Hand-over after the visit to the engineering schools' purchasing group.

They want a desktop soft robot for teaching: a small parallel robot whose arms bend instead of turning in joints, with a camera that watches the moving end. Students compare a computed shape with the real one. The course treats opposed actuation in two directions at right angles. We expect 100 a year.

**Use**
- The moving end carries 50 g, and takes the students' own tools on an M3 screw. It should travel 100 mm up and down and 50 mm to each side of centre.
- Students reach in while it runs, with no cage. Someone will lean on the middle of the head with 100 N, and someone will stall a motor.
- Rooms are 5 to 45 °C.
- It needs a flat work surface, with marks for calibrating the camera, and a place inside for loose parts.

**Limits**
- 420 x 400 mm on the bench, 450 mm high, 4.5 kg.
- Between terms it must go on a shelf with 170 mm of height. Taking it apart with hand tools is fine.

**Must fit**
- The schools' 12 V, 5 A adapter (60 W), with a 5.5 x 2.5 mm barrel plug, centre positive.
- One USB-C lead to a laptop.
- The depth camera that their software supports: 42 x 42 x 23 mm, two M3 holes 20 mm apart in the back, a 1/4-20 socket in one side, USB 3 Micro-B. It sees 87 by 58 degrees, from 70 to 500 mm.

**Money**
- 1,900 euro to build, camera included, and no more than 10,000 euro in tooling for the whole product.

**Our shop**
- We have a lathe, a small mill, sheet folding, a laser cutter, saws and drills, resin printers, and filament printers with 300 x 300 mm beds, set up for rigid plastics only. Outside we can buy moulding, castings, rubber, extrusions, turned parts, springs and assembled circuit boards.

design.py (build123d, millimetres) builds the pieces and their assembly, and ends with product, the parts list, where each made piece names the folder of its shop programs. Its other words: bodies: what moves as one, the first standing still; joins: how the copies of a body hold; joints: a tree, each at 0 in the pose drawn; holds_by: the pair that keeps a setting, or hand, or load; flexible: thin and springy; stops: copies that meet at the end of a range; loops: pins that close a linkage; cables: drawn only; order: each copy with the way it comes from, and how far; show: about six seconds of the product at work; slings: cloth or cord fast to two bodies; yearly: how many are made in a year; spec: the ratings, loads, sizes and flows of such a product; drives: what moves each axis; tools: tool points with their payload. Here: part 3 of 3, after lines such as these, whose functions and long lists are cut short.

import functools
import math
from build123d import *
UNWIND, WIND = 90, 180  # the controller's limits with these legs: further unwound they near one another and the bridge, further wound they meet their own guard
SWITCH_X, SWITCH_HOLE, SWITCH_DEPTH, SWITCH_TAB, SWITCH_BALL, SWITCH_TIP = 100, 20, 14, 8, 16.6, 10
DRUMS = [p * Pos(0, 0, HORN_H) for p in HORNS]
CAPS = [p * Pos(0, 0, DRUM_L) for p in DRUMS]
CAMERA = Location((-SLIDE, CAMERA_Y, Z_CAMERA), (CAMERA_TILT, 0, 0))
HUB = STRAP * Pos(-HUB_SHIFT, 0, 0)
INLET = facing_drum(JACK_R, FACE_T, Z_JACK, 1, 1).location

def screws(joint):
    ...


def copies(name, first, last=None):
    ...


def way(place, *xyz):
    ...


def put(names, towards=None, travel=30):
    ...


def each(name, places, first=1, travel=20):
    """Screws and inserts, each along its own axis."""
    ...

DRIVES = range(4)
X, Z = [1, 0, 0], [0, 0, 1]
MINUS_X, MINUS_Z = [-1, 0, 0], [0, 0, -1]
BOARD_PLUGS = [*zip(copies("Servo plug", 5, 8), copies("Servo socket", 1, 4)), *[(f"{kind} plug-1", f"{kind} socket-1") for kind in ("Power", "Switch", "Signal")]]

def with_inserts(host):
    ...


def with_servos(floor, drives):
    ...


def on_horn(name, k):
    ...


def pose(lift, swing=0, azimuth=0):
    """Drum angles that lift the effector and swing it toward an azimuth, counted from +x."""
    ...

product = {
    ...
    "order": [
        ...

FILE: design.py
        put(copies("Base screw", 7, 8), Z),
        put(["Base middle-2"], Z, 90),
        put(copies("Base screw", 3, 6), Z),
        *[{"group": f"post plug {k}", "steps": with_inserts(f"Post plug-{k}")} for k in range(1, 9)],
        *[{"group": f"post {k}", "steps": [put([f"Post-{k}"]), put([f"@post plug {k + 4}"], Z, 70)]} for k in range(1, 5)],
        put(["Work plate-1"], Z),
        *[step for k in range(1, 5) for step in (put([f"@post plug {k}"], Z, 60), put([f"@post {k}"], Z, 70))],
        *each("Lug screw", screws("Lug")),
        {"group": "board", "steps": [put(["Power board-1"]), put([socket for _, socket in BOARD_PLUGS], Z, 10)]},
        {"group": "right floor", "steps": with_servos("Right floor-1", (0, 1)) + [
            put(["Inlet body-1", "Inlet contacts-1"], way(INLET, 0, 0, 1)), put(["Inlet nut-1"], way(INLET, 0, 0, -1), 17), put(["Switch body-1", "Switch rocker-1"], Z),
            put(["@board"], Z), put(copies("Board screw", 1, 4), MINUS_Z), put(copies("Board nut", 1, 4), Z)]},
        {"group": "hub strap", "steps": with_inserts("Hub strap-1")},
        {"group": "socket clamp", "steps": with_inserts("Socket clamp-1")},
        {"group": "hub", "steps": [put(["USB hub-1"]), put(copies("Hub plug", 1, 2), way(HUB, -1, 0, 0), 12), put(["Host plug-1"], way(HUB, 1, 0, 0), 12)]},
        {"group": "left floor", "steps": with_servos("Left floor-1", (2, 3)) + [
            put(["@hub"], Z), put(["@hub strap"], Z), put(copies("Strap screw", 1, 2), MINUS_Z), put(["Host socket-1"], Z), put(["@socket clamp"], Z), put(copies("Strap screw", 3, 4), MINUS_Z)]},
        {"group": "right cover", "steps": with_inserts("Right cover-1")},
        {"group": "left cover", "steps": with_inserts("Left cover-1")},
        *[{"group": f"drum {k + 1}", "steps": [
            put([f"Drum-{k + 1}"]), put(on_horn("Horn sleeve", k), way(DRUMS[k], 0, 0, -1), 6),
            put([f"Root pin-{k + 1}"], way(DRUMS[k], 1, 0, 0), 13), put([f"Drum magnet-{k + 1}"], way(DRUMS[k], 0, 0, 1), 18)]} for k in DRIVES],
        {"group": "head", "steps": with_inserts("Bridge-1") + [
            put(["@right floor"], MINUS_Z, 40), put(copies("Cover screw", 1, 2), MINUS_Z), put(["@left floor"], MINUS_Z, 40), put(copies("Cover screw", 7, 8), MINUS_Z),
            put([plug for plug, _ in BOARD_PLUGS], Z, 15),  # the leads are laid, and tried, while all lies open
            put(["@right cover"], Z, 45), put(copies("Cover screw", 3, 6), MINUS_Z), put(["@left cover"], Z, 45), put(copies("Cover screw", 9, 12), MINUS_Z),
            put(copies("Bridge screw", 1, 4), Z, 15),
            put(copies("Servo screw", 9, 16), Z, 15),
            *[step for k in DRIVES for step in (put([f"@drum {k + 1}"], way(DRUMS[k], 0, 0, 1), 10), put(on_horn("Horn screw", k), way(DRUMS[k], 0, 0, 1)))]]},
        put(["@head"], Z, 60),
        put(["Side band-1"], X, 60),
        put(copies("Band screw", 1, 4), X),
        put(["Side band-2"], MINUS_X, 60),
        put(copies("Band screw", 5, 8), MINUS_X),
        *each("Post screw", screws("Post")),
        put(["Front band-1"], Z, 50),
        put(["Rear band-1"], Z, 50),
        {"group": "camera", "steps": [put(["Depth camera-1", "Camera window-1", *copies("Camera lens", 1, 2)]), put(["Camera cradle-1"], way(CAMERA, 0, 1, 0)), put(copies("Cradle screw", 1, 2), way(CAMERA, 0, 1, 0))]},
        put(["@camera"], way(CAMERA, 0, -1, 0), 40),
        {"group": "knob", "steps": [put(["Camera screw-1"]), *[put([f"{name}-1"], X, 15) for name in ("Camera sleeve", "Wave washer", "Shim ring")]]},
        put(["@knob"], MINUS_X, 15),
        put(["Camera plug-1"], way(CAMERA, 0, 0, -1), 10),
        *[step for k in DRIVES for step in (
            put([f"Leg-{k + 1}"], way(DRUMS[k], 1, 0, 0), 15),
            {"group": f"cap {k + 1}", "steps": [put([f"Drum cap-{k + 1}"]), put([f"Cap magnet-{k + 1}"], way(CAPS[k], 0, 0, -1), 20)]},
            put([f"@cap {k + 1}"], way(CAPS[k], 0, 0, 1), 20))],
        {"group": "effector", "steps": with_inserts("Effector-1")},
        put(["@effector"], MINUS_Z, 20),  # the legs give, so that the tips go in one after another
    ],
    "show": [
        {"move": {"motor switch": 2 * SWITCH_TIP}, "seconds": 0.3},
        {"move": pose(-15, 30, 180), "seconds": 0.9},
        {"move": pose(WIND / 2), "seconds": 1.1},
        {"move": pose(-15, 30, 0), "seconds": 1.1},
        {"move": pose(-UNWIND / 2), "seconds": 0.5},
        {"move": pose(20, 30, 270), "seconds": 0.8},
        {"move": pose(20, 30, 90), "seconds": 1.1},
        {"move": pose(0), "seconds": 0.8},
    ],
    # Compact form: the legs, the eight cross screws and the posts come out, the head's saddles sit on the base's lugs, and the same screws go into the lower post plugs.
    "spec": {"size": [370, 345, 400], "grams": 4000, "volts": 12, "watts": 60, "celsius": [5, 45],
             "loads": [{"joint": "M1", "newton_metres": 3.0}, {"on": "Bridge-1", "newtons": 100, "way": MINUS_Z}]},  # a servo at stall, and a hand that leans on the head
}
